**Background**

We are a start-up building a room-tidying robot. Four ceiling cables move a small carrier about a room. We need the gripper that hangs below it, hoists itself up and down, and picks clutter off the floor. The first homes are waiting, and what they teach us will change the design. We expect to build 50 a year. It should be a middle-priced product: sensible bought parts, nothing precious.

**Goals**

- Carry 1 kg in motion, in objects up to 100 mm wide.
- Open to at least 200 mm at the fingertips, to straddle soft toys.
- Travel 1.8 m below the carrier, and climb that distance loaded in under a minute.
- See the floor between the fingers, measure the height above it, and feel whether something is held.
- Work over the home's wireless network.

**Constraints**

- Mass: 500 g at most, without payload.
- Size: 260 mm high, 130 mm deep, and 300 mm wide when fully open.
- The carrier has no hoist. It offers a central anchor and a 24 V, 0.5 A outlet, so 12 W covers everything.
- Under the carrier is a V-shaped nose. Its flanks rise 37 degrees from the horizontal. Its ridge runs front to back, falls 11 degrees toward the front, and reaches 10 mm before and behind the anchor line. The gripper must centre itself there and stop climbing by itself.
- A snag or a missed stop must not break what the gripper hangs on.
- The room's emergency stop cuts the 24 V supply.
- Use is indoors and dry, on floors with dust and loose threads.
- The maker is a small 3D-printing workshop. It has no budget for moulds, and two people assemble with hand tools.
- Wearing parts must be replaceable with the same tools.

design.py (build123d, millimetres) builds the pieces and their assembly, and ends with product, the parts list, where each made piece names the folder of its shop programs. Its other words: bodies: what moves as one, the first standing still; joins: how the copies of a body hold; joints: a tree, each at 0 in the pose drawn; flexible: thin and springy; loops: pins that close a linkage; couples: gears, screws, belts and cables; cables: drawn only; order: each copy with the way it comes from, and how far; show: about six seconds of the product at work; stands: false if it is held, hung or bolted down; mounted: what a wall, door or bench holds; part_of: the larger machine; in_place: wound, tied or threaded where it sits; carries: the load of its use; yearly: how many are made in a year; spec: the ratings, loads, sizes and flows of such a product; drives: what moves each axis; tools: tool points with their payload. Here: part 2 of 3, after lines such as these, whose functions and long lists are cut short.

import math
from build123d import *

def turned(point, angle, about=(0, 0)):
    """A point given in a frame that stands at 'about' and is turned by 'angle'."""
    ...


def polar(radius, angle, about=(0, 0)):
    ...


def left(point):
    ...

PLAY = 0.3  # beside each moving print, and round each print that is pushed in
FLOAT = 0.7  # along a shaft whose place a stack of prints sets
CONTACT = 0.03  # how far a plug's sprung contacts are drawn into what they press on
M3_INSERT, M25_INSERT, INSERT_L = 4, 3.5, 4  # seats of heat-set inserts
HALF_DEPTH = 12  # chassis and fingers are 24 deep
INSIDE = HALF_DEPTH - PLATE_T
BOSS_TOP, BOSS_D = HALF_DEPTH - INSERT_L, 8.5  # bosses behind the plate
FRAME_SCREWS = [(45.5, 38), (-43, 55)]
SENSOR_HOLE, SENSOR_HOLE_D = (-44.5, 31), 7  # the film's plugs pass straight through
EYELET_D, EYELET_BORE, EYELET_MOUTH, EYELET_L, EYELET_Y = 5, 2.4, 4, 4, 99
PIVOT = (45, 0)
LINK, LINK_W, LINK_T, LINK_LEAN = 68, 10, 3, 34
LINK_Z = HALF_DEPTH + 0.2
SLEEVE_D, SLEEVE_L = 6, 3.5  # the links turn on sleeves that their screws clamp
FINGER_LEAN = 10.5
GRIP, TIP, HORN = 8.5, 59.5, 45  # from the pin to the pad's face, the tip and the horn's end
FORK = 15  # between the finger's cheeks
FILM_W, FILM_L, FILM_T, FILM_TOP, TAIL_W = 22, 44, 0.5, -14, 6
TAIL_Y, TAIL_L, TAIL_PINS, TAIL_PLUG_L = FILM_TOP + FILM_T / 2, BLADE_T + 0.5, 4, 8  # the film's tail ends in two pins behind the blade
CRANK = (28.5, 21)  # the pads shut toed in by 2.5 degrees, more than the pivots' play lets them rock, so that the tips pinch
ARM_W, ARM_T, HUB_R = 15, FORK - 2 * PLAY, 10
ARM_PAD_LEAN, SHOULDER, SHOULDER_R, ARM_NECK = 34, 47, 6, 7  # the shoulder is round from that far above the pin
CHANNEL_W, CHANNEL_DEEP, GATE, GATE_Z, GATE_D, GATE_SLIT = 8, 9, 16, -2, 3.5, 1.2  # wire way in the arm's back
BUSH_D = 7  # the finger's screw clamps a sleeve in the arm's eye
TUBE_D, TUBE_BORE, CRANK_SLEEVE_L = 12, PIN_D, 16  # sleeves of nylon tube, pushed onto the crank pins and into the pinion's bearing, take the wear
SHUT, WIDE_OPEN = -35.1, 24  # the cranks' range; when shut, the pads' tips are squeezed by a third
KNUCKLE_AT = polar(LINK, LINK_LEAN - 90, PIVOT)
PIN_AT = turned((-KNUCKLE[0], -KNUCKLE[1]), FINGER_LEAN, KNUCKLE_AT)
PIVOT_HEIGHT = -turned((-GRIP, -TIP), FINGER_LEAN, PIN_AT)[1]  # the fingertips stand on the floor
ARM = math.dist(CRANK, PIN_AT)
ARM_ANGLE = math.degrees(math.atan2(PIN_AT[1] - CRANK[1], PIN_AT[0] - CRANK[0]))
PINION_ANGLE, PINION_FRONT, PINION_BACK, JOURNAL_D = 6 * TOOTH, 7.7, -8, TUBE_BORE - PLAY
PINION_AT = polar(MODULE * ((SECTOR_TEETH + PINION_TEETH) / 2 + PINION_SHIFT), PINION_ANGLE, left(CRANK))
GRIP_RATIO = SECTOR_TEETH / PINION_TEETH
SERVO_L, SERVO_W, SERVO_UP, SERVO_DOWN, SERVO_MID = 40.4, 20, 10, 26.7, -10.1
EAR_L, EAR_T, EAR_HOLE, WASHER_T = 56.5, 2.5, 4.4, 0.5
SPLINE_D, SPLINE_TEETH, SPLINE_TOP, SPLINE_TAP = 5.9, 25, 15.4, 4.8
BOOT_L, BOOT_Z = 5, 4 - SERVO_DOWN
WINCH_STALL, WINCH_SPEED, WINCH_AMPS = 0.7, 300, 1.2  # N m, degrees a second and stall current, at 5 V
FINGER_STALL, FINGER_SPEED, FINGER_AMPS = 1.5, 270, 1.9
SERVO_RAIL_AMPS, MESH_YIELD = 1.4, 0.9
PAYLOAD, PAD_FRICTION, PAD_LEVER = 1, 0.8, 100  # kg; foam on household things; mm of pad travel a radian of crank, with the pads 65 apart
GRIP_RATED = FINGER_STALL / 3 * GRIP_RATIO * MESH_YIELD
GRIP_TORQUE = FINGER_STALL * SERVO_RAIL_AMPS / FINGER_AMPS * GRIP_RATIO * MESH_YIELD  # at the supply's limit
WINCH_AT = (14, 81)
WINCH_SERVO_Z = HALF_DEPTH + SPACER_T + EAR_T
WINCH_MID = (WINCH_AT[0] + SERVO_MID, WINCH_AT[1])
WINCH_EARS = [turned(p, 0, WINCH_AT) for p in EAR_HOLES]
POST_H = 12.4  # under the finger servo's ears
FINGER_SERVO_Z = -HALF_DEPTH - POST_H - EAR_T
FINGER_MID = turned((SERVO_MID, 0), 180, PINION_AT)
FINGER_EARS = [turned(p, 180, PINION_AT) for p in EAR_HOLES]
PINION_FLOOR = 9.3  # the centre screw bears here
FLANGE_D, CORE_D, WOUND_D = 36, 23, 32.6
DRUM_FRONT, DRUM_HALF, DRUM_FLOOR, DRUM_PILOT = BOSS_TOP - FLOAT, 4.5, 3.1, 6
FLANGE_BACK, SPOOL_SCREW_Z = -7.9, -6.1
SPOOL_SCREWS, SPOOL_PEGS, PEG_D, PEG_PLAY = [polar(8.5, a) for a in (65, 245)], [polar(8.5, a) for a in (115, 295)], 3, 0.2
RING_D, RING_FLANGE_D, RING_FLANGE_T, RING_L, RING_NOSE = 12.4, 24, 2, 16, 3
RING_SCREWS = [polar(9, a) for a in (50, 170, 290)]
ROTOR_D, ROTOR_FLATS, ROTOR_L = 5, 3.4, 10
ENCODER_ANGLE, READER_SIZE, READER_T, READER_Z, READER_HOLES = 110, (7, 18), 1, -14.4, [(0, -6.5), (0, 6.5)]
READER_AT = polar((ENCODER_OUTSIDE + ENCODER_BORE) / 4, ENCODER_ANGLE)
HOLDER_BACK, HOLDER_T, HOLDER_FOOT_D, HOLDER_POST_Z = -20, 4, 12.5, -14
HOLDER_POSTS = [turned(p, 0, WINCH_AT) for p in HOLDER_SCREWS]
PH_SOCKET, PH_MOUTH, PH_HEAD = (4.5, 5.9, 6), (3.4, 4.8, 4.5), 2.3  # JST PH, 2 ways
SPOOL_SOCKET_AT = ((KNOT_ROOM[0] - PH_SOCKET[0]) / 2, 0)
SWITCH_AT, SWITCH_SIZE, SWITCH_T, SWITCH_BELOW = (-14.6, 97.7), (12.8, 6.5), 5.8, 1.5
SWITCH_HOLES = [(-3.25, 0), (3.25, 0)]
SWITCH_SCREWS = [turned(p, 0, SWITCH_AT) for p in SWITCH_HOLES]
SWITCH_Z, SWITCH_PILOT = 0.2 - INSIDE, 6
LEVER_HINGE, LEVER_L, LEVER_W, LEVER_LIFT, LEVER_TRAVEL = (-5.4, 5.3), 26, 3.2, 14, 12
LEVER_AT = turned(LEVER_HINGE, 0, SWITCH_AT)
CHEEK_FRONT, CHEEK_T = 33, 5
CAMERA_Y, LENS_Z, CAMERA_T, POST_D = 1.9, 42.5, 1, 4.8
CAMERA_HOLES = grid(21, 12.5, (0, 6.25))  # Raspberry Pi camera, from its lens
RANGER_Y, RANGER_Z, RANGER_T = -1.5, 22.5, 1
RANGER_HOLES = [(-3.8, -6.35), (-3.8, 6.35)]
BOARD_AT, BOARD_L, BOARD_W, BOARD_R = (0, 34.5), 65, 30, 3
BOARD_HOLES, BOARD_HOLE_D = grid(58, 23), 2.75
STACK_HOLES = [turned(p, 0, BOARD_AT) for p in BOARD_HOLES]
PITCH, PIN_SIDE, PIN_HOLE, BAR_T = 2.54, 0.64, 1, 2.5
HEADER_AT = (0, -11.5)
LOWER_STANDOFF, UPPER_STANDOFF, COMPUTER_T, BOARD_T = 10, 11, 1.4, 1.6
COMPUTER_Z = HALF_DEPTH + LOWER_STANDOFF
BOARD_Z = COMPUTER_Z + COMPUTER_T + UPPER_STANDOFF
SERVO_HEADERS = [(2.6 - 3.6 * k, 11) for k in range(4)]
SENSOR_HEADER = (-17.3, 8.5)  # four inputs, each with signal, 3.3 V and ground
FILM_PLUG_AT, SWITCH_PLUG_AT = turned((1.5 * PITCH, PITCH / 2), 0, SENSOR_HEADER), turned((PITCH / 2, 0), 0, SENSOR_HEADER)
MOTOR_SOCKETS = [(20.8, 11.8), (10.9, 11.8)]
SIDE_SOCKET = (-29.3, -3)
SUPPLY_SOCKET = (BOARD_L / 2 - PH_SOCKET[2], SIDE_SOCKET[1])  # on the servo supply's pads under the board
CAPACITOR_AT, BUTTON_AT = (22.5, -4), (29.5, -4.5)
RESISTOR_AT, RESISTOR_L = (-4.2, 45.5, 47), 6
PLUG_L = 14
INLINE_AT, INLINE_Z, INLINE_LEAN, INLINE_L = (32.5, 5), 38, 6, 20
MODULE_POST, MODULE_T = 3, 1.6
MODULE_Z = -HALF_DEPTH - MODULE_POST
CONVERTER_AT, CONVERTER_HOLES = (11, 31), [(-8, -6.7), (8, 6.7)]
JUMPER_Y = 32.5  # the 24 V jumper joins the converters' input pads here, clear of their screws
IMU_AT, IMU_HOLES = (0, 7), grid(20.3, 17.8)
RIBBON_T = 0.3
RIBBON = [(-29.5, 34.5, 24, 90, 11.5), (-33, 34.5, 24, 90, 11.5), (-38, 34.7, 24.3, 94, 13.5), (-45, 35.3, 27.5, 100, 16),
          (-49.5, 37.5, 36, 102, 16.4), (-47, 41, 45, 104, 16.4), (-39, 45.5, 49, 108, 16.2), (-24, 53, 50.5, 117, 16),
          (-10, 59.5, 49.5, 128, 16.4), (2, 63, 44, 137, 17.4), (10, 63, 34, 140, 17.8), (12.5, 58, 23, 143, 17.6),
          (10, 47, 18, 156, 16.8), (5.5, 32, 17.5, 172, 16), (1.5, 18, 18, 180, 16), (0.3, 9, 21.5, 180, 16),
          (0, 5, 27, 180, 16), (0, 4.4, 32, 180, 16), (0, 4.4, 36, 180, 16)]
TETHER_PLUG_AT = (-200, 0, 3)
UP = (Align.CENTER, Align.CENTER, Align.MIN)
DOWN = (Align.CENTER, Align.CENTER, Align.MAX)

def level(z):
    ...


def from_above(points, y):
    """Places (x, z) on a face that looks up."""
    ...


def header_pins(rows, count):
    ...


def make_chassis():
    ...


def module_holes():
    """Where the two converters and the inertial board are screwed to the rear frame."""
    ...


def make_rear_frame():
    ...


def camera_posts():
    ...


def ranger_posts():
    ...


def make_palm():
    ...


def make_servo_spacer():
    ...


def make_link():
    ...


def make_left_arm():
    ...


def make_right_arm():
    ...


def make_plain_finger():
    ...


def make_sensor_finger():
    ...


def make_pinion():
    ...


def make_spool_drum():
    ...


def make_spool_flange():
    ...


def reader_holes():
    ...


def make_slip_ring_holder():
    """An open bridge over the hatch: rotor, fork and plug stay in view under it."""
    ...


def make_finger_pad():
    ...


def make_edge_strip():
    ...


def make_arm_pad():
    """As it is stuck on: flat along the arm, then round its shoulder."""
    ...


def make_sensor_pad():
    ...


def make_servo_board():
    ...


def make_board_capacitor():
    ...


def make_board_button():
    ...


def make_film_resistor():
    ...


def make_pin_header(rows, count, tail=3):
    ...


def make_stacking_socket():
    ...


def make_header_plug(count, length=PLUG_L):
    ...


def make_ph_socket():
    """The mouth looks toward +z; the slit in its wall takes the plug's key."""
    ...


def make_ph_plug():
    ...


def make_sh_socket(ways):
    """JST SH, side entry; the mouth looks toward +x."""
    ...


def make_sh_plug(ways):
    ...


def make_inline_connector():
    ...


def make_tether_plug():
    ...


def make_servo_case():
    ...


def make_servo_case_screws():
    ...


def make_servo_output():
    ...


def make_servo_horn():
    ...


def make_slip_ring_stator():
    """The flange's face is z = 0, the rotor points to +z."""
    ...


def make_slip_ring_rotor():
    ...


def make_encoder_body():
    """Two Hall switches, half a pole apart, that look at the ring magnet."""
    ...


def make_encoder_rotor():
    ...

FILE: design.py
def make_switch_case():
    with BuildPart() as case:
        with Locations((0, SWITCH_SIZE[1] / 2 - SWITCH_BELOW)):
            Box(*SWITCH_SIZE, SWITCH_T, align=UP)
        chamfer(case.edges().filter_by(Axis.Z), 0.4)
        with Locations(*SWITCH_HOLES):
            Hole(1)
        with Locations((*LEVER_HINGE, SWITCH_T / 2)):
            Cylinder(0.65, LEVER_W + 0.2, mode=Mode.SUBTRACT)
        with Locations((-1.5, 4, SWITCH_T / 2)):  # the plunger's guide
            Box(2.2, 3, 1.8, mode=Mode.SUBTRACT)
        with Locations(*[(x, -3.25, SWITCH_T / 2) for x in (-2 * PITCH, 0, 2 * PITCH)]):  # terminals
            Box(0.5, 3.5, 1.2)
    return case.part


def make_switch_lever():
    with BuildPart() as lever:
        with Locations(Pos(*LEVER_HINGE, SWITCH_T / 2) * Rot(0, 0, LEVER_LIFT)):
            Cylinder(0.6, LEVER_W)
            with Locations((LEVER_L / 2, 0.2)):
                Box(LEVER_L, 0.3, LEVER_W)
        with Locations((-1.5, 5.3, SWITCH_T / 2)):  # the plunger follows it
            Box(1, 2.4, 1.6)
    return lever.part


def make_computer():
    with BuildPart() as computer:
        with BuildSketch():
            RectangleRounded(BOARD_L, BOARD_W, BOARD_R)
            with Locations(*BOARD_HOLES):
                Circle(BOARD_HOLE_D / 2, mode=Mode.SUBTRACT)
            with Locations(*[turned(p, 0, HEADER_AT) for p in header_pins(2, 20)]):
                Circle(PIN_HOLE / 2, mode=Mode.SUBTRACT)
        extrude(amount=COMPUTER_T)
    return computer.part


def make_computer_parts():
    with BuildPart() as parts:
        # processor, radio, video socket, two USB sockets, card holder
        for x, y, wide, high, tall in ((5, 1, 15, 15, 1.2), (-12, 0.5, 12, 12, 1.5), (20, 11.5, 11, 7.5, 3.2), (-9, 12.8, 7.5, 5.5, 2.6), (-21.5, 12.8, 7.5, 5.5, 2.6), (24.5, -1, 11.5, 12, 1.4)):
            with Locations((x, y, COMPUTER_T)):
                Box(wide, high, tall, align=UP)
        with Locations((-BOARD_L / 2 + 2, 0, COMPUTER_T)):  # 22-way camera socket
            Box(4, 15, 1.3, align=UP)
            with Locations((-0.5, 0, 0.6)):
                Box(3.2, RIBBON[0][4] + 0.1, RIBBON_T - CONTACT, mode=Mode.SUBTRACT)
        with Locations((27, -1, COMPUTER_T + 0.7)):
            Box(15, 11 - CONTACT, 0.8 - CONTACT, mode=Mode.SUBTRACT)
    return parts.part


def make_memory_card():
    with BuildPart() as card:
        with Locations((27, -1, COMPUTER_T + 0.7)):
            Box(15, 11, 0.8)
        fillet(card.edges().filter_by(Axis.Z).group_by(Axis.X)[-1], 0.8)
    return card.part


def make_camera_board():
    """The origin is on the lens's axis; the lens looks toward -z."""
    with BuildPart() as board:
        with BuildSketch():
            with Locations((0, -2.5)):
                RectangleRounded(25, 24, 2)
            with Locations(*[(x, -y) for x, y in CAMERA_HOLES]):
                Circle(1.1, mode=Mode.SUBTRACT)
        extrude(amount=CAMERA_T)
        with Locations((-4, -9, CAMERA_T), (0, -10, CAMERA_T), (4.5, -8, CAMERA_T), (-2, -4, CAMERA_T), (3, -3, CAMERA_T)):  # small parts
            Box(2.4, 1.6, 0.9, align=UP)
    return board.part


def make_camera_lens():
    with BuildPart() as lens:
        Box(10.8, 10.8, 4.4, align=DOWN)
        Cylinder(3.5, 7.5, align=DOWN)
        with Locations((0, 0, -7.5)):
            Hole(1.5, 0.5)
        with Locations((0, -9)):  # the sensor's own plug
            Box(10.8, 7.2, 2.4, align=DOWN)
    return lens.part


def make_camera_socket():
    with BuildPart() as socket:
        with Locations((0, 6.75, CAMERA_T)):
            Box(20.8, 5.5, 2.5, align=UP)
        with Locations((0, 8, RIBBON[-1][1] - CAMERA_Y)):  # 15 ways
            Box(RIBBON[-1][4] + 0.1, 3.2, RIBBON_T - CONTACT, mode=Mode.SUBTRACT)
    return socket.part


def make_flat_cable():
    middles = [Vector(row[:3]) for row in RIBBON]
    run = [0]
    for a, b in zip(middles, middles[1:]):
        run.append(run[-1] + (b - a).length)
    edges = [Edge.make_spline([m + Vector(polar(side * row[4] / 2, row[3])) for m, row in zip(middles, RIBBON)], [(-1, 0, 0), (0, 0, 1)], parameters=run, scale=False) for side in (-1, 1)]
    with BuildPart() as cable:
        thicken(Face.make_surface_from_curves(*edges), RIBBON_T / 2, both=True)
    return cable.part


def sensor_board(wide, high, thick, holes, parts):
    """A small bought board; parts: x, y, width, height and how far it stands up, or down if negative."""
    with BuildPart() as board:
        with BuildSketch():
            RectangleRounded(wide, high, 1)
            with Locations(*holes):
                Circle(1.15, mode=Mode.SUBTRACT)
        extrude(amount=thick)
        for x, y, a, b, tall in parts:
            with Locations((x, y, thick if tall > 0 else tall)):
                Box(a, b, abs(tall), align=UP)
    return board.part


def make_rangefinder():
    return sensor_board(12.7, 17.8, RANGER_T, [(x, -y) for x, y in RANGER_HOLES], [(0, 0, 2.5, 4.9, -1.5), (3, 0, 3, 3, 1)])


def make_converter():
    return sensor_board(20.3, 17.8, MODULE_T, CONVERTER_HOLES, [(-1, 2.5, 7.5, 7.5, 5), (2, -5, 5, 4, 1.2), (-7, 3, 2.5, 3.2, 2.5), (6, 0.5, 2.5, 3.2, 2.5)])


def make_inertial_board():
    return sensor_board(25.4, 22.9, MODULE_T, IMU_HOLES, [(0, 0, 5.2, 3.8, 1.2), (-10.5, 0, 4.2, 6, 2.9), (10.5, 0, 4.2, 6, 2.9)])


def make_pressure_film():
    with BuildPart() as film:
        with Locations((0, FILM_TOP - FILM_L / 2)):
            Box(FILM_W, FILM_L, FILM_T, align=UP)
        with Locations((0, TAIL_Y, FILM_T)):  # its tail, folded through the finger
            Box(TAIL_W, FILM_T, FILM_T + TAIL_L, align=DOWN)
        with Locations(*[(x, TAIL_Y, -TAIL_L) for x, _ in header_pins(1, 2)]):
            Box(PIN_SIDE, PIN_SIDE, TAIL_PINS, align=DOWN)
    return film.part


def make_eyelet():
    with BuildPart() as eyelet:
        with BuildSketch(Plane.XZ):
            with BuildLine():
                mouths = (EYELET_MOUTH / 2, 0), (EYELET_MOUTH / 2, EYELET_L)
                Polyline(mouths[0], (EYELET_D / 2, 0), (EYELET_D / 2, EYELET_L), mouths[1])
                ThreePointArc(mouths[0], (EYELET_BORE / 2, EYELET_L / 2), mouths[1])
            make_face()
        revolve(axis=Axis.Z)
    return eyelet.part


def ring(outside, inside, length, align=UP):
    with BuildPart() as tube:
        Cylinder(outside / 2, length, align=align)
        Hole(inside / 2)
    return tube.part


def make_wound_tether():
    with BuildPart() as winding:
        with BuildSketch(Plane.XZ):
            with Locations(((CORE_D + WOUND_D) / 4, 0)):
                Rectangle((WOUND_D - CORE_D) / 2, 2 * DRUM_HALF - 0.6)
        revolve(axis=Axis.Z)
    return winding.part


# Fasteners


def screw(d, length, head_d, head_h, key=0.0, domed=False):
    """A cylinder head or a domed one, with a hexagon socket of 'key' or else a cross recess."""
    with BuildPart() as bolt:
        with BuildSketch(Plane.XZ):
            with BuildLine():
                rim, crown = (head_d / 2, head_h * (0.2 if domed else 0.9)), (head_d * (0.25 if domed else 0.45), head_h)
                Polyline(crown, (0, head_h), (0, -length), (0.38 * d, -length), (d / 2, 0.12 * d - length), (d / 2, 0), (head_d / 2, 0), rim)
                RadiusArc(crown, rim, head_d * (0.5 if domed else 0.1))
            make_face()
        revolve(axis=Axis.Z)
        with BuildSketch(level(head_h)):
            if key:
                RegularPolygon(key / 2, 6, major_radius=False)
            else:
                Rectangle(0.5 * head_d, 0.12 * head_d)
                Rectangle(0.12 * head_d, 0.5 * head_d)
        extrude(amount=-0.6 * head_h, mode=Mode.SUBTRACT)
    return bolt.part


def make_button_screw(d, length):
    return screw(d, length, 1.9 * d, 0.55 * d, {3: 2, 4: 2.5}[d], domed=True)


def make_cap_screw(length):
    return screw(3, length, 5.5, 3, 2.5)


def make_tapping_screw(d, length):
    return screw(d, length, 1.9 * d, 0.83 * d, domed=True)


def make_countersunk_screw(length):
    with BuildPart() as bolt:
        with BuildSketch(Plane.XZ):
            Polygon((0, 0), (0, -length), (1.2, -length), (1.5, 0.3 - length), (1.5, -1.86), (3.36, 0), align=None)
        revolve(axis=Axis.Z)
        with BuildSketch():
            RegularPolygon(1, 6, major_radius=False)
        extrude(amount=-1.1, mode=Mode.SUBTRACT)
    return bolt.part


def nut(d, flats, high, collar=0.0):
    with BuildPart() as hexagon:
        Cylinder(0.58 * flats, high, align=UP)
        chamfer(hexagon.edges().filter_by(GeomType.CIRCLE), 0.06 * flats)
        with BuildSketch():
            RegularPolygon(flats / 2, 6, major_radius=False)
        extrude(amount=high, mode=Mode.INTERSECT)
        if collar:
            with Locations((0, 0, high)):
                Cone(0.47 * flats, 0.4 * flats, collar, align=UP)
        Hole(d / 2)
    return hexagon.part


def make_standoff(length, stud):
    with BuildPart() as standoff:
        with BuildSketch():
            RegularPolygon(2.5, 6, major_radius=False)
        extrude(amount=length)
        Cylinder(1.25, stud, align=DOWN)
        with Locations((0, 0, length)):
            Hole(1.25, 6)
    return standoff.part


# Places in the product

BODY = Pos(0, 0, PIVOT_HEIGHT) * Rot(90, 0, 0)
SIDES = (BODY, BODY * Rot(0, 180, 0))  # right, left
ON_FACE = Rot(0, -90, 0)  # lays a pad on a face that looks toward -x


def front(point, z=0, turn=0):
    return BODY * Pos(*point, z) * Rot(0, 0, turn)


def back(point, z, turn=0):
    return front(point, z, turn) * Rot(180, 0, 0)


def above(point, y):
    return BODY * from_above([point], y)[0]


def on_board(point, turn=0):
    return front(turned(point, 0, BOARD_AT), BOARD_Z + BOARD_T, turn)


def under_board(point, turn=0):
    return back(turned(point, 0, BOARD_AT), BOARD_Z, turn)


def spot(x, y, z=0):
    return list((BODY * Pos(x, y, z)).position)


if __name__ == "__main__":
    fingers = [side * Pos(*PIN_AT) * Rot(0, 0, FINGER_LEAN) for side in SIDES]
    pivots, knuckles, pins, cranks = ((p, left(p)) for p in (PIVOT, KNUCKLE_AT, PIN_AT, CRANK))
    winch_servo, finger_servo = back(WINCH_AT, WINCH_SERVO_Z), front(PINION_AT, FINGER_SERVO_Z, 180)
    switch = front(SWITCH_AT, SWITCH_Z)
    computer, camera = front(BOARD_AT, COMPUTER_Z), above((0, LENS_Z), CAMERA_Y)
    link_face, sleeve_back = LINK_Z + LINK_T, -HALF_DEPTH - SLEEVE_L
    link, edge_strip, arm_pad = make_link(), make_edge_strip(), make_arm_pad()
    case, case_screws, output, horn = make_servo_case(), make_servo_case_screws(), make_servo_output(), make_servo_horn()
    insert, board_insert = ring(M3_INSERT, 3, INSERT_L, DOWN), ring(M25_INSERT, 2.5, INSERT_L, DOWN)
    short_screw, ear_screw, ear_washer, small_screw = make_cap_screw(8), make_cap_screw(14), ring(6, 3.2, WASHER_T), make_tapping_screw(2, 6)
    lock_nut, servo_header, servo_plug = nut(3, 5.5, 2.4, 1.6), make_pin_header(1, 3), make_header_plug(3)
    lower_standoff, upper_standoff, board_screw = make_standoff(LOWER_STANDOFF, 4), make_standoff(UPPER_STANDOFF, 6), screw(2.5, 6, 5, 2.1, domed=True)
    ph_socket, ph_plug, converter = make_ph_socket(), make_ph_plug(), make_converter()
    spool_socket = back(turned(SPOOL_SOCKET_AT, 0, WINCH_AT), 0)
    supply_socket = under_board(SUPPLY_SOCKET) * Pos(0, 0, PH_SOCKET[0] / 2) * Rot(0, 90, 0)

    assembly = Compound(children=[
        BODY * make_chassis(),  # Chassis-1
        BODY * make_rear_frame(),  # Rear frame-1
        BODY * make_palm(),  # Palm-1
        above((0, 0), EYELET_Y) * make_eyelet(),  # Eyelet-1
        *[back(p, BOSS_TOP) * insert for p in (*WINCH_EARS, *pivots)],  # Insert
        *[back(p, -INSIDE) * insert for p in FRAME_SCREWS],  # Insert
        *[back(p, PLAY - HALF_DEPTH) * insert for p in cranks],  # Insert
        *[back(p, HOLDER_POST_Z) * insert for p in HOLDER_POSTS],  # Insert
        *[back(p, -HALF_DEPTH - POST_H) * insert for p in FINGER_EARS],  # Insert
        *[front(p, HALF_DEPTH) * board_insert for p in STACK_HOLES],  # Board insert
        *[back(p, -HALF_DEPTH) * short_screw for p in FRAME_SCREWS],  # Short screw
        *[back(p, -HALF_DEPTH - 1) * short_screw for p in cranks],  # Short screw
        *[back(p, FINGER_SERVO_Z - WASHER_T) * short_screw for p in FINGER_EARS],  # Short screw
        front(PINION_AT, PINION_FLOOR) * make_cap_screw(25),  # Pinion screw-1
        back(WINCH_AT, DRUM_FLOOR) * short_screw,  # Spline screw-1
        *[back(p, -HALF_DEPTH) * ring(12, 3.2, 1) for p in cranks],  # Crank washer
        *[front(p, ARM_T / 2 + PLAY) * ring(TUBE_D, TUBE_BORE, CRANK_SLEEVE_L, DOWN) for p in cranks],  # Crank sleeve
        front(PINION_AT, HALF_DEPTH) * ring(TUBE_D, TUBE_BORE, HALF_DEPTH - PINION_FRONT - FLOAT, DOWN),  # Pinion sleeve-1

        front(WINCH_MID, HALF_DEPTH) * make_servo_spacer(),  # Servo spacer-1
        winch_servo * case,  # Winch servo case-1
        winch_servo * case_screws,  # Winch servo case screws-1
        winch_servo * output,  # Winch servo output-1
        winch_servo * horn,  # Winch servo horn-1
        *[front(p, WINCH_SERVO_Z) * ear_washer for p in WINCH_EARS],  # Ear washer
        *[front(p, WINCH_SERVO_Z + WASHER_T) * ear_screw for p in WINCH_EARS],  # Ear screw
        front(WINCH_AT) * make_spool_drum(),  # Spool drum-1
        front(WINCH_AT) * make_spool_flange(),  # Spool flange-1
        front(WINCH_AT) * make_wound_tether(),  # Wound tether-1
        spool_socket * ph_socket,  # Spool socket-1
        spool_socket * ph_plug,  # Spool plug-1
        front(WINCH_AT) * make_slip_ring_holder(),  # Slip ring holder-1
        *[back(p, HOLDER_BACK) * make_cap_screw(10) for p in HOLDER_POSTS],  # Holder screw
        front(WINCH_AT, HOLDER_BACK) * make_slip_ring_stator(),  # Slip ring stator-1
        front(WINCH_AT, HOLDER_BACK) * make_slip_ring_rotor(),  # Slip ring rotor-1
        front(turned(READER_AT, 0, WINCH_AT), READER_Z, ENCODER_ANGLE) * make_encoder_body(),  # Encoder body-1
        front(WINCH_AT, FLANGE_BACK) * make_encoder_rotor(),  # Encoder rotor-1
        switch * make_switch_case(),  # Limit switch case-1
        switch * make_switch_lever(),  # Limit switch lever-1
        *[back(p, SWITCH_Z) * make_tapping_screw(1.7, 10) for p in SWITCH_SCREWS],  # Switch screw
        Pos(*TETHER_PLUG_AT) * make_tether_plug(),  # Tether plug-1

        finger_servo * case,  # Finger servo case-1
        finger_servo * case_screws,  # Finger servo case screws-1
        finger_servo * output,  # Finger servo output-1
        finger_servo * horn,  # Finger servo horn-1
        *[back(p, FINGER_SERVO_Z) * ear_washer for p in FINGER_EARS],  # Ear washer
        front(PINION_AT) * make_pinion(),  # Pinion-1
        front(CRANK) * make_right_arm(),  # Right arm-1
        front(left(CRANK)) * make_left_arm(),  # Left arm-1
        *[side * Pos(*PIN_AT) * Rot(0, 0, ARM_PAD_LEAN) * Pos(-ARM_W / 2, 0) * ON_FACE * arm_pad for side in SIDES],  # Arm pad
        *[front(p, z, lean) * link for z in (LINK_Z, -link_face) for p, lean in zip(pivots, (LINK_LEAN, -LINK_LEAN))],  # Link
        fingers[0] * make_plain_finger(),  # Plain finger-1
        fingers[1] * make_sensor_finger(),  # Sensor finger-1
        fingers[0] * Pos(-GRIP, 0) * ON_FACE * make_finger_pad(),  # Finger pad-1
        fingers[1] * Pos(-GRIP, 0) * ON_FACE * make_pressure_film(),  # Pressure film-1
        fingers[1] * Pos(TAIL_L - GRIP, TAIL_Y) * Rot(0, 90, 0) * make_header_plug(2, TAIL_PLUG_L),  # Tail plug-1
        fingers[1] * Pos(-GRIP - FILM_T, 0) * ON_FACE * make_sensor_pad(),  # Sensor pad-1
        *[f * Pos(-GRIP, 0, s * (HALF_DEPTH + FORK / 2) / 2) * ON_FACE * edge_strip for f in fingers for s in (-1, 1)],  # Edge strip
        *[front(p, CHEEK_FRONT) * make_button_screw(3, 25) for p in pivots],  # Cheek screw
        *[front(p, -INSIDE) * make_countersunk_screw(12) for p in pivots],  # Rear pivot screw
        *[front(p, link_face) * make_button_screw(3, 35) for p in knuckles],  # Knuckle screw
        *[front(p, -FORK / 2) * ring(SLEEVE_D, 3.2, FORK) for p in knuckles],  # Knuckle spacer
        *[front(p, z) * ring(SLEEVE_D, 3.2, SLEEVE_L) for z in (HALF_DEPTH, sleeve_back) for p in pivots],  # Pivot sleeve
        *[back(p, sleeve_back) * ring(7, 3.2, WASHER_T) for p in pivots],  # Pivot washer
        *[back(p, z) * lock_nut for places, z in ((pivots, sleeve_back - WASHER_T), (knuckles, -link_face - 0.1)) for p in places],  # Link nut
        *[front(p, -FORK / 2) * ring(BUSH_D, 4.2, FORK) for p in pins],  # Finger sleeve
        *[front(p, HALF_DEPTH) * make_button_screw(4, 30) for p in pins],  # Finger screw
        *[back(p, -HALF_DEPTH) * nut(4, 7, 3.2, 1.8) for p in pins],  # Finger nut

        *[front(p, HALF_DEPTH) * lower_standoff for p in STACK_HOLES],  # Lower standoff
        computer * make_computer(),  # Computer-1
        computer * make_computer_parts(),  # Computer parts-1
        computer * Pos(*HEADER_AT, COMPUTER_T) * make_pin_header(2, 20),  # Computer header-1
        computer * make_memory_card(),  # Memory card-1
        *[front(p, COMPUTER_Z + COMPUTER_T) * upper_standoff for p in STACK_HOLES],  # Upper standoff
        front(BOARD_AT, BOARD_Z) * make_servo_board(),  # Servo board-1
        on_board(CAPACITOR_AT) * make_board_capacitor(),  # Board capacitor-1
        on_board(BUTTON_AT) * make_board_button(),  # Board button-1
        *[on_board(p) * board_screw for p in BOARD_HOLES],  # Board screw
        under_board(HEADER_AT) * make_stacking_socket(),  # Stacking socket-1
        *[on_board(p, 90) * servo_header for p in SERVO_HEADERS],  # Servo header
        *[on_board(p, 90) * Pos(0, 0, BAR_T) * servo_plug for p in SERVO_HEADERS[:2]],  # Servo plug
        on_board(SENSOR_HEADER) * make_pin_header(3, 4),  # Film header-1
        on_board(FILM_PLUG_AT, 90) * Pos(0, 0, BAR_T) * make_header_plug(2),  # Film plug-1
        on_board(SWITCH_PLUG_AT, 90) * Pos(0, 0, BAR_T) * servo_plug,  # Switch plug-1
        BODY * Pos(*RESISTOR_AT) * Rot(90, 0, 0) * make_film_resistor(),  # Film resistor-1
        *[on_board(p, 90) * make_sh_socket(6) for p in MOTOR_SOCKETS],  # Motor socket
        on_board(MOTOR_SOCKETS[0], 90) * make_sh_plug(6),  # Encoder plug-1
        on_board(SIDE_SOCKET, 180) * make_sh_socket(4),  # Sensor socket-1
        on_board(SIDE_SOCKET, 180) * make_sh_plug(4),  # Sensor plug-1
        supply_socket * ph_socket,  # Supply socket-1
        supply_socket * ph_plug,  # Supply plug-1
        front(INLINE_AT, INLINE_Z, INLINE_LEAN) * make_inline_connector(),  # Inline connector-1
        camera * make_camera_board(),  # Camera board-1
        camera * make_camera_lens(),  # Camera lens-1
        camera * make_camera_socket(),  # Camera socket-1
        BODY * make_flat_cable(),  # Flat cable-1
        above((0, RANGER_Z), RANGER_Y) * make_rangefinder(),  # Rangefinder-1
        back(CONVERTER_AT, MODULE_Z) * converter,  # Converter-1
        back(left(CONVERTER_AT), MODULE_Z) * converter,  # Servo converter-1
        back(IMU_AT, MODULE_Z) * make_inertial_board(),  # Inertial board-1
        *[above(p, CAMERA_Y + CAMERA_T) * small_screw for p in camera_posts()],  # Small screw
        *[above(p, RANGER_Y + RANGER_T) * small_screw for p in ranger_posts()],  # Small screw
        *[back(p, MODULE_Z - MODULE_T) * small_screw for p in module_holes()],  # Small screw
        *[back(turned(p, 0, WINCH_AT), HOLDER_BACK - RING_FLANGE_T) * small_screw for p in RING_SCREWS],  # Small screw
        *[front(turned(p, 0, WINCH_AT), READER_Z + READER_T) * small_screw for p in reader_holes()],  # Small screw
        *[back(turned(p, 0, WINCH_AT), SPOOL_SCREW_Z) * small_screw for p in SPOOL_SCREWS],  # Small screw
    ])


GREEN, BLUE, SLATE, BLACK = "#63d391 plastic", "#0aa5ea plastic", "#6f9db8 plastic", "#1c1c1e plastic"
FRONT, BACK, TOPSIDE = [0, -1, 0], [0, 1, 0], [0, 0, 1]
WINCH_SERVO = f"hobby servo standard 55 g, metal gears, two ball bearings, turns on and on, {WINCH_STALL} N m and {WINCH_AMPS} A at 5 V"
FINGER_SERVO = f"hobby servo standard 65 g, steel gears, 270 deg, {FINGER_STALL} N m and {FINGER_AMPS} A at 5 V"
SERVO_HORN = "cross horn for a 25-tooth servo spline, 19 across"
SLIP_RING = "capsule slip ring 12.4 with flange, rotor with two flats, 2 ways, 2 A"
SWITCH = "subminiature microswitch with long lever, 13 x 6, 3 A"
SERVO_BOARD = "Pimoroni Inventor HAT Mini, servo and sensor board 65 x 30, 5 V"
COMPUTER = "Raspberry Pi Zero 2 WH single-board computer, 5 V 2.5 W"
CAMERA = "Raspberry Pi camera module, wide angle, 3.3 V 0.8 W"


def made(name, finish, material="PETG"):
    return {name: {"folder": name.lower().replace(" ", "_"), "material": material, "finish": finish}}


def unit(name, finish, material, grams, *threads):
    return {"bought": name, "finish": finish, "material": material, "grams": grams, **({"threads": list(threads)} if threads else {})}


def thread(male, d, pitch, start, end):
    return {"male": male, "d": d, "pitch": pitch, "from": [0, 0, start], "to": [0, 0, end]}


def black(name):
    return {"bought": name, "finish": "blackened steel"}


def copies(name, first, last):
    return [f"{name}-{k}" for k in range(first, last + 1)]


def put(what, way, travel):
    return {"put": [what] if isinstance(what, str) else what, "from": way, "travel": travel}


def hinge(name, on, point, **more):
    return {"name": name, "type": "hinge", "on": on, "moves": name, "at": spot(*point), "axis": BACK, **more}


def lead(d, colours, route, gap=0.0, starts=(), ends=()):
    """Wires side by side. A point of the route is (x, y, z) on the frame, or has a body's name in front. starts, ends: each wire's own contact."""
    bodies = [p[0] if len(p) == 4 else "frame" for p in route]
    points = [Vector(p[-3:]) for p in route]
    ways = [((p - a).normalized() if p != a else Vector()) + ((b - p).normalized() if p != b else Vector()) for a, p, b in zip(points[:1] + points, points, points[1:] + points[-1:])]
    across, sides = ways[0].cross(Vector(0.01, 0, 1)), []
    for way in ways:
        flat = way.cross(Vector(0, 0, 1))
        across = across - way.normalized() * across.dot(way.normalized())
        across = (across.normalized() + flat * math.copysign(1, flat.dot(across))).normalized()
        sides.append(across * (gap or d))
    wires = []
    for k, colour in enumerate(colours):
        run = [p + side * (k - (len(colours) - 1) / 2) for p, side in zip(points, sides)]
        run = [starts[k] if starts else run[0], *run[1:-1], ends[k] if ends else run[-1]]
        wires.append({"d": d, "finish": f"{colour} plastic", "through": [[body, spot(*p), [way.X, -way.Z, way.Y]] for body, p, way in zip(bodies, run, ways)]})
    return wires


def servo_contacts(header):
    """Ground, 5 V and pulse, in the plug on that header."""
    x, y = turned(SERVO_HEADERS[header], 0, BOARD_AT)
    return [(x, y + k * PITCH, PLUG_TOP - 1) for k in (-1, 0, 1)]


def twisted_pair(route, d=0.6, lay=20):
    path = Spline(*route)
    count = round(4 * path.length / lay)
    cores = []
    for colour, phase in (("#141414", 0), ("#f2f2f2", 180)):
        points = []
        for k in range(count + 1):
            aside, deep = polar(d / 2, 90 * k + phase)
            points.append(tuple(path @ (k / count) + (path % (k / count)).cross(Vector(0, 0, 1)) * aside + Vector(0, 0, deep)))
        cores += lead(d, [colour], points)
    return cores


def on_left_arm(distance, aside):
    return ("grip", *left(turned((distance, aside), ARM_ANGLE, CRANK)), GATE_Z)


def on_left_finger(x, y):
    return ("left finger", *left(turned((x, y), FINGER_LEAN, PIN_AT)), 0)


def on_spool(x, z):
    return ("winch", WINCH_AT[0] + x, WINCH_AT[1], z)


def film_wire(side):
    """One of the film's two wires, from the chassis's hole to the plug on its tail."""
    return [(*p[:-1], p[-1] + side * (PITCH / 2 if p[0] == "left finger" else 0.5)) if len(p) == 4 else (p[0] + 0.6 * side, *p[1:]) for p in TO_THE_FILM]


ORANGE, RED, BROWN, YELLOW, WHITE, DARK, SKY = "#f59a1e", "#d23222", "#4a2420", "#e8c832", "#eeeeee", "#161616", "#7f9fe0"
BOARD_PARTS = ["Stacking socket-1", *copies("Servo header", 1, 4), "Film header-1", *copies("Motor socket", 1, 2), "Sensor socket-1", "Board capacitor-1", "Board button-1"]
SPLINE_THREAD = thread(False, 3, 0.5, SPLINE_TOP, SPLINE_TOP - SPLINE_TAP)
PLUG_TOP = BOARD_Z + BOARD_T + BAR_T + PLUG_L
FINGER_BOOT = (FINGER_MID[0] - SERVO_L / 2 - BOOT_L, FINGER_MID[1], FINGER_SERVO_Z + BOOT_Z)
SWITCH_CONTACTS = [(*turned((x, -4.5), 0, SWITCH_AT), SWITCH_Z + SWITCH_T / 2) for x in (2 * PITCH, -2 * PITCH)]  # normally closed, and common
SWITCH_PINS = [(*turned((SWITCH_PLUG_AT[0], SWITCH_PLUG_AT[1] + y), 0, BOARD_AT), PLUG_TOP - 1) for y in (PITCH, -PITCH)]  # signal and ground
FILM_PINS = [(*turned((FILM_PLUG_AT[0], FILM_PLUG_AT[1] + y / 2), 0, BOARD_AT), PLUG_TOP - 1) for y in (PITCH, -PITCH)]  # signal and 3.3 V
ENCODER_LEAD = (*polar(math.hypot(*READER_AT) + READER_SIZE[0] / 2, ENCODER_ANGLE, WINCH_AT), READER_Z + READER_T)
MODULE_FACE = MODULE_Z - MODULE_T
SLACK_LOOP = [(SENSOR_HOLE[0], y, z) for y, z in ((SENSOR_HOLE[1], 13), (SENSOR_HOLE[1], 8), (31.5, 1), (30.5, -4.5), (27, -7), (23.5, -5), (21, -2), (17.5, -2))]  # it pays out as the arm shuts
TO_THE_FILM = [*SLACK_LOOP, on_left_arm(GATE - 1, 11), on_left_arm(GATE, 8), on_left_arm(GATE, 4.5), on_left_arm(GATE + 6, 0), on_left_arm(ARM - GATE - 6, 0), on_left_arm(ARM - GATE, 4.5),
               on_left_arm(ARM - GATE, 8), on_left_arm(ARM - GATE + 4, 11.5), on_left_finger(12, 2), on_left_finger(9, -8), on_left_finger(6, TAIL_Y + 0.5), on_left_finger(TAIL_L + TAIL_PLUG_L - GRIP - 1, TAIL_Y)]

product = {
    "name": "Gripper",
    "yearly": 50,
    "part_of": "ceiling cable robot",
    "stands": False,  # at work it hangs; put down, it balances on its fingertips on a level floor only
    "mounted": ["Chassis-1"],  # it hangs by the tether through the chassis's eyelet
    "carries": [{"on": ["Plain finger-1", "Sensor finger-1"], "newtons": 9.81 * PAYLOAD}],
    "pieces": {
        **made("Chassis", GREEN), **made("Rear frame", GREEN), **made("Palm", "#45c47c plastic"), **made("Servo spacer", BLACK), **made("Link", BLACK),
        **made("Left arm", SLATE), **made("Right arm", SLATE), **made("Plain finger", BLUE), **made("Sensor finger", BLUE),
        **made("Pinion", "grey plastic", "resin"), **made("Spool drum", BLUE), **made("Spool flange", BLUE), **made("Slip ring holder", BLACK),
        **made("Finger pad", "black foam", "foam"), **made("Sensor pad", "black foam", "foam"), **made("Arm pad", "black foam", "foam"), **made("Edge strip", "black foam", "foam"),
        "Winch servo case": unit(WINCH_SERVO, "#2a2a2d plastic", "pa6, glass-filled", 53),

        "Winch servo case screws": unit(WINCH_SERVO, "blackened steel", "steel", 0.3),
        "Winch servo output": unit(WINCH_SERVO, "steel", "steel", 0.9, SPLINE_THREAD),
        "Winch servo horn": unit(SERVO_HORN, "white plastic", "pom", 0.5),
        "Finger servo case": unit(FINGER_SERVO, "#2a2a2d plastic", "pa6, glass-filled", 64),
        "Finger servo case screws": unit(FINGER_SERVO, "blackened steel", "steel", 0.3),
        "Finger servo output": unit(FINGER_SERVO, "steel", "steel", 0.9, SPLINE_THREAD),
        "Finger servo horn": unit(SERVO_HORN, "white plastic", "pom", 0.5),
        "Slip ring stator": unit(SLIP_RING, "black plastic", "pbt", 5),
        "Slip ring rotor": unit(SLIP_RING, "black plastic", "pbt", 1),
        "Encoder body": unit("quadrature Hall sensor board 7 x 18, 3.3 V", "#1d6b3a plastic", "FR4", 0.3),
        "Encoder rotor": unit("ring magnet 32 x 24 x 2.5, bonded ferrite, 24 poles on its face", "dark grey plastic", "bonded ferrite", 3.2),
        "Limit switch case": unit(SWITCH, "black plastic", "pbt", 0.5),
        "Limit switch lever": unit(SWITCH, "stainless steel", "stainless steel 301", 0.1),
        "Eyelet": unit("ceramic line guide 5 x 4, bore 2.4, flared at both ends", "white ceramic", "ceramic", 0.2),
        "Wound tether": unit("twisted pair wire 2 x 0.6, FEP on 0.09 mm2 of hard copper alloy, 24 V 0.5 A, 70 N, 2.25 m wound", "dark grey plastic", "copper wire in fep", 5.5),
        "Spool socket": unit("wire-to-wire socket for JST PH, 2 ways, 2 A", "#efe9dc plastic", "pa6", 0.2),
        "Spool plug": unit("JST PH plug, 2 ways, 2 A", "white plastic", "pa6", 0.1),
        "Tether plug": unit("wire-to-wire plug, 2 ways, 2.5 mm, latching, 3 A", "black plastic", "pa6", 0.6),
        "Inline connector": unit("inline connector in a shrink sleeve, 2 ways, 3 A", "black plastic", "pa6", 1.2),
        "Computer": unit(COMPUTER, "#1d6b3a plastic", "FR4", 6),
        "Computer parts": unit(COMPUTER, "nickel", "steel", 4),
        "Computer header": unit(COMPUTER, "black plastic", "pbt", 2.5),
        "Memory card": unit("microSD card 32 GB", "black plastic", "epoxy", 0.3),
        "Camera board": unit(CAMERA, "#23402c plastic", "FR4", 1.8),
        "Camera lens": unit(CAMERA, "#55585a plastic", "pc", 1.6),
        "Camera socket": unit(CAMERA, "#b9a68c plastic", "pbt", 0.6),
        "Flat cable": {**unit("flat flexible camera cable, 22 to 15 ways, 200 mm", "#d9820f plastic", "polyimide", 1.2), "flexible": True},
        "Rangefinder": unit("VL53L1X laser rangefinder board 12.7 x 17.8, 3.3 V", "#1d6b3a plastic", "FR4", 0.6),
        "Converter": unit("step-down converter board, 24 V to 5 V 3.2 A", "#1d6b3a plastic", "FR4", 3.3),
        "Servo converter": unit(f"step-down converter board with constant-current limit, 24 V to 5 V 2 A, set to {SERVO_RAIL_AMPS} A", "#1d6b3a plastic", "FR4", 3.3),
        "Inertial board": unit("BNO085 inertial sensor board 25.4 x 22.9, 3.3 V", "#20306a plastic", "FR4", 2.5),
        "Pressure film": {**unit("force-sensing resistor film 22 x 44, self-adhesive", "dark grey plastic", "PET", 0.7), "flexible": True},
        "Servo board": unit(SERVO_BOARD, BLACK, "FR4", 7),
        "Stacking socket": unit(SERVO_BOARD, "black plastic", "pbt", 1.7),
        "Servo header": unit(SERVO_BOARD, "black plastic", "pbt", 0.2),
        "Film header": unit(SERVO_BOARD, "black plastic", "pbt", 0.8),
        "Motor socket": unit(SERVO_BOARD, "#efe9dc plastic", "pa6", 0.1),
        "Sensor socket": unit(SERVO_BOARD, "#4a4a4e plastic", "pa6", 0.1),
        "Board capacitor": unit(SERVO_BOARD, "aluminium", "aluminium", 0.3),
        "Board button": unit(SERVO_BOARD, "#8a9a84 plastic", "pbt", 0.1),
        "Supply socket": unit("JST PH socket, 2 ways, side entry, 2 A", "#efe9dc plastic", "pa6", 0.2),
        "Supply plug": unit("JST PH plug, 2 ways, 2 A", "white plastic", "pa6", 0.1),
        "Servo plug": unit("servo plug, 3 ways, 2.54 mm", "black plastic", "pa6", 0.4),
        "Film plug": unit("crimp plug, 2 ways, 2.54 mm", "black plastic", "pa6", 0.3),
        "Tail plug": unit("short crimp plug, 2 ways, 2.54 mm", "black plastic", "pa6", 0.2),
        "Switch plug": unit("crimp plug, 3 ways, 2.54 mm", "black plastic", "pa6", 0.4),
        "Film resistor": unit("leaded resistor 10k, 0.25 W", "#5fb0b4 plastic", "ceramic", 0.1),
        "Encoder plug": unit("JST SH plug, 6 ways", "white plastic", "pbt", 0.1),
        "Sensor plug": unit("JST SH plug, 4 ways", "white plastic", "pbt", 0.1),
        "Lower standoff": unit("male-female hexagon standoff M2.5 x 10 + 4, brass", "nickel", "brass", 1.7, thread(True, 2.5, 0.45, 0, -4), thread(False, 2.5, 0.45, LOWER_STANDOFF, LOWER_STANDOFF - 6)),
        "Upper standoff": unit("male-female hexagon standoff M2.5 x 11 + 6, brass", "nickel", "brass", 2, thread(True, 2.5, 0.45, 0, -6), thread(False, 2.5, 0.45, UPPER_STANDOFF, UPPER_STANDOFF - 6)),
        "Knuckle spacer": unit("round spacer M3 x 15, bore 3.2, outside 6, nylon", "black plastic", "pa6", 0.35),
        "Finger sleeve": unit("round spacer M4 x 15, bore 4.2, outside 7, nylon", "black plastic", "pa6", 0.4),
        "Pivot sleeve": unit("round spacer M3 x 3.5, bore 3.2, outside 6, nylon", "black plastic", "pa6", 0.08),
        "Crank sleeve": unit("nylon tube 12 x 10, cut 16 long", "black plastic", "pa6", 0.6),
        "Pinion sleeve": unit("nylon tube 12 x 10, cut 3.6 long", "black plastic", "pa6", 0.1),
        "Pivot washer": {"bought": "ISO7089 M3"},
        "Crank washer": unit("penny washer M3, 12 x 1, zinc steel", "zinc steel", "steel", 0.8),
        "Ear washer": unit("small washer ISO7092 M3, 6 x 0.5", "blackened steel", "steel", 0.08),
        "Spline screw": unit("socket cap screw M3 x 8 with a nylon locking patch", "blackened steel", "steel", 0.9, thread(True, 3, 0.5, 0, -8)),
        "Pinion screw": unit("socket cap screw M3 x 25 with a nylon locking patch", "blackened steel", "steel", 1.7, thread(True, 3, 0.5, -7, -25)),
        "Insert": {"bought": "INSERT M3x4"},
        "Board insert": {"bought": "INSERT M2.5x4"},
        "Short screw": black("ISO4762 M3x8"),
        "Ear screw": black("ISO4762 M3x14"),
        "Cheek screw": black("ISO7380 M3x25"),
        "Knuckle screw": black("ISO7380 M3x35"),
        "Finger screw": black("ISO7380 M4x30"),
        "Rear pivot screw": black("ISO10642 M3x12"),
        "Link nut": {"bought": "ISO10511 M3"},
        "Finger nut": {"bought": "ISO10511 M4"},
        "Board screw": {"bought": "ISO7045 M2.5x6"},
        "Holder screw": black("ISO4762 M3x10"),
        "Switch screw": {"bought": "TAPPING 1.7x10"},
        "Small screw": {"bought": "TAPPING 2x6"},
    },
    "bodies": {
        "frame": ["Chassis-1"],
        "winch": ["Spool drum-1", "Spool flange-1", "Winch servo output-1", "Winch servo horn-1", "Spline screw-1", "Wound tether-1", "Spool socket-1", "Spool plug-1", "Slip ring rotor-1", "Encoder rotor-1",
                  *copies("Small screw", 20, 21)],
        "limit lever": ["Limit switch lever-1"],
        "pinion": ["Pinion-1", "Finger servo output-1", "Finger servo horn-1", "Pinion screw-1"],
        "grip": ["Left arm-1", "Arm pad-2"],
        "right arm": ["Right arm-1", "Arm pad-1"],
        "right finger": ["Plain finger-1", "Finger pad-1", *copies("Edge strip", 1, 2), "Finger screw-1", "Finger sleeve-1", "Finger nut-1", "Knuckle screw-1", "Knuckle spacer-1", "Link nut-3"],
        "left finger": ["Sensor finger-1", "Pressure film-1", "Tail plug-1", "Sensor pad-1", *copies("Edge strip", 3, 4), "Finger screw-2", "Finger sleeve-2", "Finger nut-2", "Knuckle screw-2", "Knuckle spacer-2", "Link nut-4"],
        "right front link": ["Link-1"],
        "left front link": ["Link-2"],
        "right rear link": ["Link-3"],
        "left rear link": ["Link-4"],
    },
    "joins": [
        *[[c, "Chassis-1", "press"] for c in copies("Insert", 1, 12) + copies("Board insert", 1, 4)],  # all inserts are knurled, and melted in
        *[[c, "Rear frame-1", "press"] for c in copies("Insert", 13, 16)],
        ["Eyelet-1", "Chassis-1", "glue"],
        *[[c, "Chassis-1", "press"] for c in (*copies("Crank sleeve", 1, 2), "Pinion sleeve-1")],
        ["Wound tether-1", "Spool drum-1", "linked"],
        ["Spool socket-1", "Spool drum-1", "glue"], ["Encoder rotor-1", "Spool flange-1", "glue"],
        ["Arm pad-1", "Right arm-1", "glue"], ["Arm pad-2", "Left arm-1", "glue"],
        *[[c, "Plain finger-1", "glue"] for c in ("Finger pad-1", *copies("Edge strip", 1, 2))],
        *[[c, "Sensor finger-1", "glue"] for c in ("Pressure film-1", *copies("Edge strip", 3, 4))],
        ["Sensor pad-1", "Pressure film-1", "glue"],  # round the film, its border is stuck down on the finger too
        *[[c, "Servo board-1", "solder"] for c in ("Supply socket-1", *BOARD_PARTS)],
        # Plugs and card are held by their sprung contacts, the flat cable by its sockets' latches
        *[[f"Servo plug-{k}", f"Servo header-{k}", "press"] for k in (1, 2)],
        *[[f"{plug}-1", f"{socket}-1", "press"] for plug, socket in (("Film plug", "Film header"), ("Switch plug", "Film header"), ("Tail plug", "Pressure film"), ("Encoder plug", "Motor socket"),
                                                                     ("Sensor plug", "Sensor socket"), ("Supply plug", "Supply socket"), ("Spool plug", "Spool socket"))],
        ["Memory card-1", "Computer parts-1", "press"],
        ["Flat cable-1", "Computer parts-1", "press"], ["Flat cable-1", "Camera socket-1", "press"],
    ],
    "joints": [
        hinge("winch", "frame", WINCH_AT),  # its travel is the 2 m of wire, ended above by the limit switch
        hinge("limit lever", "frame", (*LEVER_AT, SWITCH_Z + SWITCH_T / 2), range=[0, LEVER_TRAVEL], holds_by="load"),  # the carrier presses it, the switch's own spring returns it
        hinge("grip", "frame", left(CRANK), range=[SHUT, WIDE_OPEN], lifted=True),
        hinge("pinion", "frame", PINION_AT),
        hinge("right arm", "frame", CRANK),
        hinge("left finger", "grip", left(PIN_AT)),
        hinge("right finger", "right arm", PIN_AT),
        *[hinge(f"{side} {face} link", "frame", p) for side, p in (("right", PIVOT), ("left", left(PIVOT))) for face in ("front", "rear")],
    ],
    "loops": [{"between": [f"{side} {face} link", f"{side} finger"], "at": spot(*p), "axis": BACK} for side, p in (("right", KNUCKLE_AT), ("left", left(KNUCKLE_AT))) for face in ("front", "rear")],
    "couples": [
        {"follows": "pinion", "drive": "grip", "ratio": -GRIP_RATIO, "between": ["Pinion-1", "Left arm-1"]},
        {"follows": "right arm", "drive": "grip", "ratio": -1, "between": ["Right arm-1", "Left arm-1"]},
    ],
    # A servo is taken to give a third of its stall torque in steady use. Neither has a brake: without power only their gears' friction resists, and a load may sink or drop.
    # Gripper and payload ask 0.22 N m of the winch on the full spool. Stalled on the bare core it pulls 58 N, less than the tether's 70, but the shock of a snag or a missed limit comes on top: the winch still lacks a current limit of its own.
    # The last three turns stay on the drum and relieve the knot.
    # Holding 1 kg asks 1.2 N m of the cranks with the pads 65 apart, and 1.7 with them 120 apart; wider, they splay and hold less.
    # To squeeze, the servo is sent 2 degrees of crank past contact.
    "drives": [
        {"joint": "winch", "by": ["Winch servo case-1", "Winch servo output-1"], "rated": WINCH_STALL / 3, "peak": WINCH_STALL, "speed": WINCH_SPEED, "brake": False},
        {"joint": "grip", "by": ["Finger servo case-1", "Finger servo output-1"], "rated": GRIP_RATED, "peak": GRIP_TORQUE, "speed": FINGER_SPEED / GRIP_RATIO, "brake": False},
    ],
    "tools": [{"on": "Sensor finger-1", "at": spot(*left(turned((-GRIP, FILM_TOP - FILM_L / 2), FINGER_LEAN, PIN_AT))), "payload_kg": PAYLOAD}],
    # 24 V, 0.5 A: carrier's plug, tether, spool plug, slip ring, both converters. The room's wireless stop cuts this rail. The tether is wound fast on the carrier, so its plug bears no load.
    # 5 V, 0.7 A: converter, inline connector, pins 2 and 6 of the servo board; it feeds computer, camera and the board's logic.
    # 5 V, limited to 1.4 A: servo converter, supply plug, the board's separate servo supply, whose link to the computer's 5 V is cut.
    # 3.3 V, 0.1 A: the servo board, for the sensors.
    # Winch servo: header 1. Finger servo: header 2. Spool encoder: motor socket A. Pressure film: input 1, analogue, with its resistor to ground.
    # Limit switch: input 2, on its normally closed contact, so that a broken lead or a loose plug reads as the top and stops the climb.
    # Inertial board: the I2C socket. Rangefinder: the inertial board's second socket. Camera: flat cable to the computer.
    "cables": [
        *twisted_pair([(-1.7, 81, 0), (-0.8, 92, 0), (-0.2, 99, 0), (0, 104, 0), (-5, 110, 0), (-15, 113.8, 0), (-29, 112, 0), (-41, 105.5, 0), (-59, 84, 0), (-83, 56, 0), (-102, 30, 0), (-123, 0.5, 0),
                       (-131.5, -14, 0), (-141, -19, 0), (-155, -36, 0), (-166, -75, 0), (-176, -106, 0), (TETHER_PLUG_AT[0] + 7, TETHER_PLUG_AT[2] - PIVOT_HEIGHT, 0)]),
        *lead(0.6, [DARK, WHITE], [on_spool(*p) for p in ((-CORE_D / 2, 0), (-8, -0.5), (-4.5, -1.5), (0, -1), (2.8, -0.6), (4.4, 1.4), (6.2, 1.6), (SPOOL_SOCKET_AT[0], 0))]),
        *lead(0.6, [DARK, RED], [on_spool(*p) for p in ((0, HOLDER_BACK + ROTOR_L), (-0.3, -4.5), (1.6, -2.4), (3.5, -4.5), (3.6, -10), (5.3, -12), (SPOOL_SOCKET_AT[0], -10.3), (SPOOL_SOCKET_AT[0], -8))]),
        *lead(1, [RED, DARK], [(*WINCH_AT, HOLDER_BACK - RING_L), (15, 80.5, -41), (25, 76, -43), (34, 60, -40), (31, 43, -36), (19, 34, -28), (8, 29, -25), (3, 28.5, -21), (2.5, 28.5, MODULE_FACE)]),
        *lead(1, [RED, DARK], [(x, JUMPER_Y, z) for x, z in ((2.5, MODULE_FACE), (3, -20), (0, -23), (-3, -20), (-2.5, MODULE_FACE))], gap=PITCH),
        *lead(1.5, [RED, DARK], [(19, 34.5, MODULE_FACE), (20, 34.5, -21.5), (28, 36, -24), (38, 44, -20), (41, 47.5, -11), (41, 47.5, 11), (40, 46, 19), (37, 42, 28), (38, 36, 42), (35, 26, 43), (31.8, 16, INLINE_Z + 1.5), (32.5, 5, INLINE_Z + 1.5)], gap=1.6),
        *lead(1.2, [RED, DARK], [(-19.5, 32.5, MODULE_FACE), (-19, 32, -22), (-11, 25, -26.5), (12, 23, -27.5), (34, 30, -28), (44, 46, -21), (43.5, 52.5, -11), (43.5, 52.5, 11), (44, 51.5, 18), (44.5, 45, 23), (44, 36, 27),
                                 (40, 32, 31), (34.5, 31.5, 32.2)]),
        *lead(1.3, [YELLOW], [(31, 5, INLINE_Z - 1.5), (30, 15, INLINE_Z - 1.5), (27.5, 17.5, 35.5), (24, 13, 36), (22, 14.5, 39), (24, 19, 41), (24.1, 21.7, 37.4)]),
        *lead(1.3, [DARK], [(34, 5, INLINE_Z - 1.5), (33, 15.5, INLINE_Z - 1.5), (29, 19, 39), (23, 22.5, 42), (19, 21.7, 37.4)]),
        *lead(1.3, [BROWN, RED, ORANGE], [(29, 81, WINCH_SERVO_Z - BOOT_Z), (34, 77.5, 44.5), (33, 69, 41), (28, 61, 33.5), (23, 54.5, 30), (15, 53, 31), (12.5, 54, 38), (19, 57, 43), (26, 58, 44), (27, 57, 50), (16, 55, 55), (8, 51, 59), (3.5, 47, 58), (2.6, 45.5, PLUG_TOP)], ends=servo_contacts(0)),
        *lead(1.3, [BROWN, RED, ORANGE], [FINGER_BOOT, (-30.5, 49, -48.5), (-27, 39, -44), (-8, 36, -36), (18, 37, -32.5), (34, 45, -29), (39, 52, -19), (39, 52, -11), (39, 52, 12), (38.5, 53.5, 20), (36.5, 52, 33), (29, 43, 44), (21, 34, 47), (13, 30, 50), (5, 32, 53), (1, 38, 58), (-1, 43.5, 58), (-1, 45.5, PLUG_TOP)], ends=servo_contacts(1)),
        *lead(0.9, [YELLOW, RED], [(-14.6, 93, -5.8), (-20, 89.8, -5.5), (-27, 83, -3), (-32.5, 73, 2), (-34.5, 66.5, 8), (-34.5, 66, 13), (-34, 62, 23), (-31, 55, 34), (-26.5, 47, 44), (-23.5, 41.5, 49), (-21, 40.5, 55), (-17.5, 42, 57), (-16, 43, PLUG_TOP)], starts=SWITCH_CONTACTS, ends=SWITCH_PINS),
        *lead(0.9, [RED, BROWN, YELLOW, DARK], [ENCODER_LEAD, (5, 100, -14.6), (-4, 98, -16), (-19, 91, -18), (-33, 75, -20), (-38.5, 65.5, -12), (-38.5, 65.5, 12), (-41, 63, 20), (-41, 60, 28), (-35, 62, 37), (-24, 67, 49), (-6, 70, 53), (11, 70, 52.5), (19, 68, 46), (21.5, 61, 38.5), (20.8, 50.9, 37.5)]),
        *lead(0.9, [DARK, WHITE, RED, YELLOW], [(-12.6, 7, -18), (-20, 8, -20), (-37, 18, -20), (-41, 42, -20), (-38.5, 57, -19), (-37.5, 62.5, -11), (-37.5, 62.5, 11), (-37.5, 60, 19), (-41, 54, 26), (-44, 47, 32), (-44, 38, 36), (-40, 33, 37.5), (-33.9, 31.5, 37.5)]),
        *lead(0.8, [DARK, RED, BROWN, DARK], [(4, -1, 16), (3.5, 5, 14.5), (2, 15, 14), (-8, 28, 14), (-20, 44, 14.5), (-28, 56, 16), (-33.5, 61.5, 16), (-35.5, 63.5, 10), (-35.5, 63.5, -11), (-35, 57, -21), (-35, 36, -24), (-24, 14, -25),
                                              (0, 8, -25), (16, 7, -24), (17.5, 7, -19.5), (12.6, 7, -18)]),
        *lead(0.9, [SKY], [FILM_PINS[0], (-12.5, 45, 57), (-6, 41, 58), (-2, 30, 54), (-4, 16, 48), (-12, 6.5, 42), (-24, -1.5, 36), (-32, 0, 29), (-34, 7, 21), (-33.5, 17, 15), (-36, 26, 15), (-43, 29.5, 17), *film_wire(-1)]),
        *lead(0.9, [SKY], [FILM_PINS[1], (-11, 42, 56), (-2, 38.5, 51), (7, 34, 44), (11, 22, 42), (10, 11, 42), (3, 6.5, 42), (-10, 6, 38), (-19, 7, 29), (-24, 14, 18), (-24, 25, 17), (-33, 30, 18), (-41.5, 31, 17.5), *film_wire(1)]),
        *lead(0.5, ["#b8bcc0"], [(-4.2, 42.5, 47), (-4.8, 40.2, 48), (-8, 40.5, 53.5), (-11.5, 44.5, 54.5), FILM_PINS[0]]),
        *lead(0.5, ["#b8bcc0"], [(-4.2, 48.5, 47), (-5.8, 50, 47), (-7.6, 48.5, 47), (-8, 44.5, 46.5), (-8.2, 43, 44.5)]),
    ],
    "order": [
        {"put": ["Chassis-1"]},
        put(copies("Insert", 1, 12), BACK, 30),
        put(copies("Board insert", 1, 4), FRONT, 10),
        put("Eyelet-1", TOPSIDE, 20),
        put(copies("Crank sleeve", 1, 2), BACK, 30),
        put("Pinion sleeve-1", BACK, 30),
        put(["Limit switch case-1", "Limit switch lever-1"], BACK, 15),
        put(copies("Switch screw", 1, 2), BACK, 20),
        put("Servo spacer-1", FRONT, 10),
        put(["Winch servo case-1", "Winch servo case screws-1", "Winch servo output-1"], FRONT, 30),
        put(["Ear washer-1", "Ear washer-3"], FRONT, 30),
        {"put": ["Ear washer-2", "Ear washer-4"], "path": [[0, -2, 0], [25, 0, 0]]},  # past the lead's boot
        put(["Ear screw-1", "Ear screw-3"], FRONT, 45),
        {"put": ["Ear screw-2", "Ear screw-4"], "path": [[0, -15, 0], [25, 0, 0]]},
        {"group": "left arm", "steps": [{"put": ["Left arm-1"]}, put("Arm pad-2", [1, 0, 0], 30)]},
        put("@left arm", BACK, 25),  # with the film's lead laid in its wire way
        {"group": "right arm", "steps": [{"put": ["Right arm-1"]}, put("Arm pad-1", [-1, 0, 0], 30)]},
        put("@right arm", BACK, 25),  # mark to mark
        {"group": "rear", "steps": [
            {"put": ["Rear frame-1"]},
            put(copies("Insert", 13, 16), BACK, 10),
            put(copies("Rear pivot screw", 1, 2), FRONT, 15),
            put(copies("Pivot sleeve", 3, 4), BACK, 15),
            put(copies("Link", 3, 4), BACK, 15),
            put(copies("Pivot washer", 1, 2), BACK, 10),
            put(copies("Link nut", 1, 2), BACK, 10),
            put(["Converter-1", "Servo converter-1", "Inertial board-1"], BACK, 15),
            put(copies("Small screw", 7, 14), BACK, 15)]},
        put("@rear", BACK, 30),
        put(copies("Crank washer", 1, 2), BACK, 15),
        put(copies("Short screw", 1, 4), BACK, 15),
        put("Winch servo horn-1", BACK, 30),
        {"group": "drum", "steps": [{"put": ["Spool drum-1"]}, put("Spool socket-1", BACK, 15)]},
        put("@drum", BACK, 30),
        put("Spline screw-1", BACK, 30),
        {"put": ["Wound tether-1"], "in_place": "wound"},  # its crimped contacts go down through the eyelet, it is knotted and laid in the drum's slot, and the contacts click into the socket
        {"group": "flange", "steps": [{"put": ["Spool flange-1"]}, put("Encoder rotor-1", BACK, 15)]},
        put("@flange", BACK, 20),
        put(copies("Small screw", 20, 21), BACK, 20),
        put("Spool plug-1", BACK, 20),  # on the slip ring's lead, with the holder beside it
        {"group": "holder", "steps": [
            {"put": ["Slip ring holder-1"]},
            put(["Slip ring stator-1", "Slip ring rotor-1"], BACK, 15),
            put(copies("Small screw", 15, 17), BACK, 25),
            put("Encoder body-1", FRONT, 15),
            put(copies("Small screw", 18, 19), FRONT, 15)]},
        put("@holder", BACK, 30),
        put(copies("Holder screw", 1, 2), BACK, 30),
        put(copies("Link", 1, 2), FRONT, 10),
        put(copies("Pivot sleeve", 1, 2), FRONT, 10),
        {"group": "palm", "steps": [
            {"put": ["Palm-1"]},
            put("Rangefinder-1", TOPSIDE, 20),
            put(["Camera board-1", "Camera lens-1", "Camera socket-1"], TOPSIDE, 20),
            put(copies("Small screw", 1, 6), TOPSIDE, 20)]},
        put("@palm", FRONT, 20),
        put(copies("Cheek screw", 1, 2), FRONT, 30),
        put(copies("Finger sleeve", 1, 2), FRONT, 20),
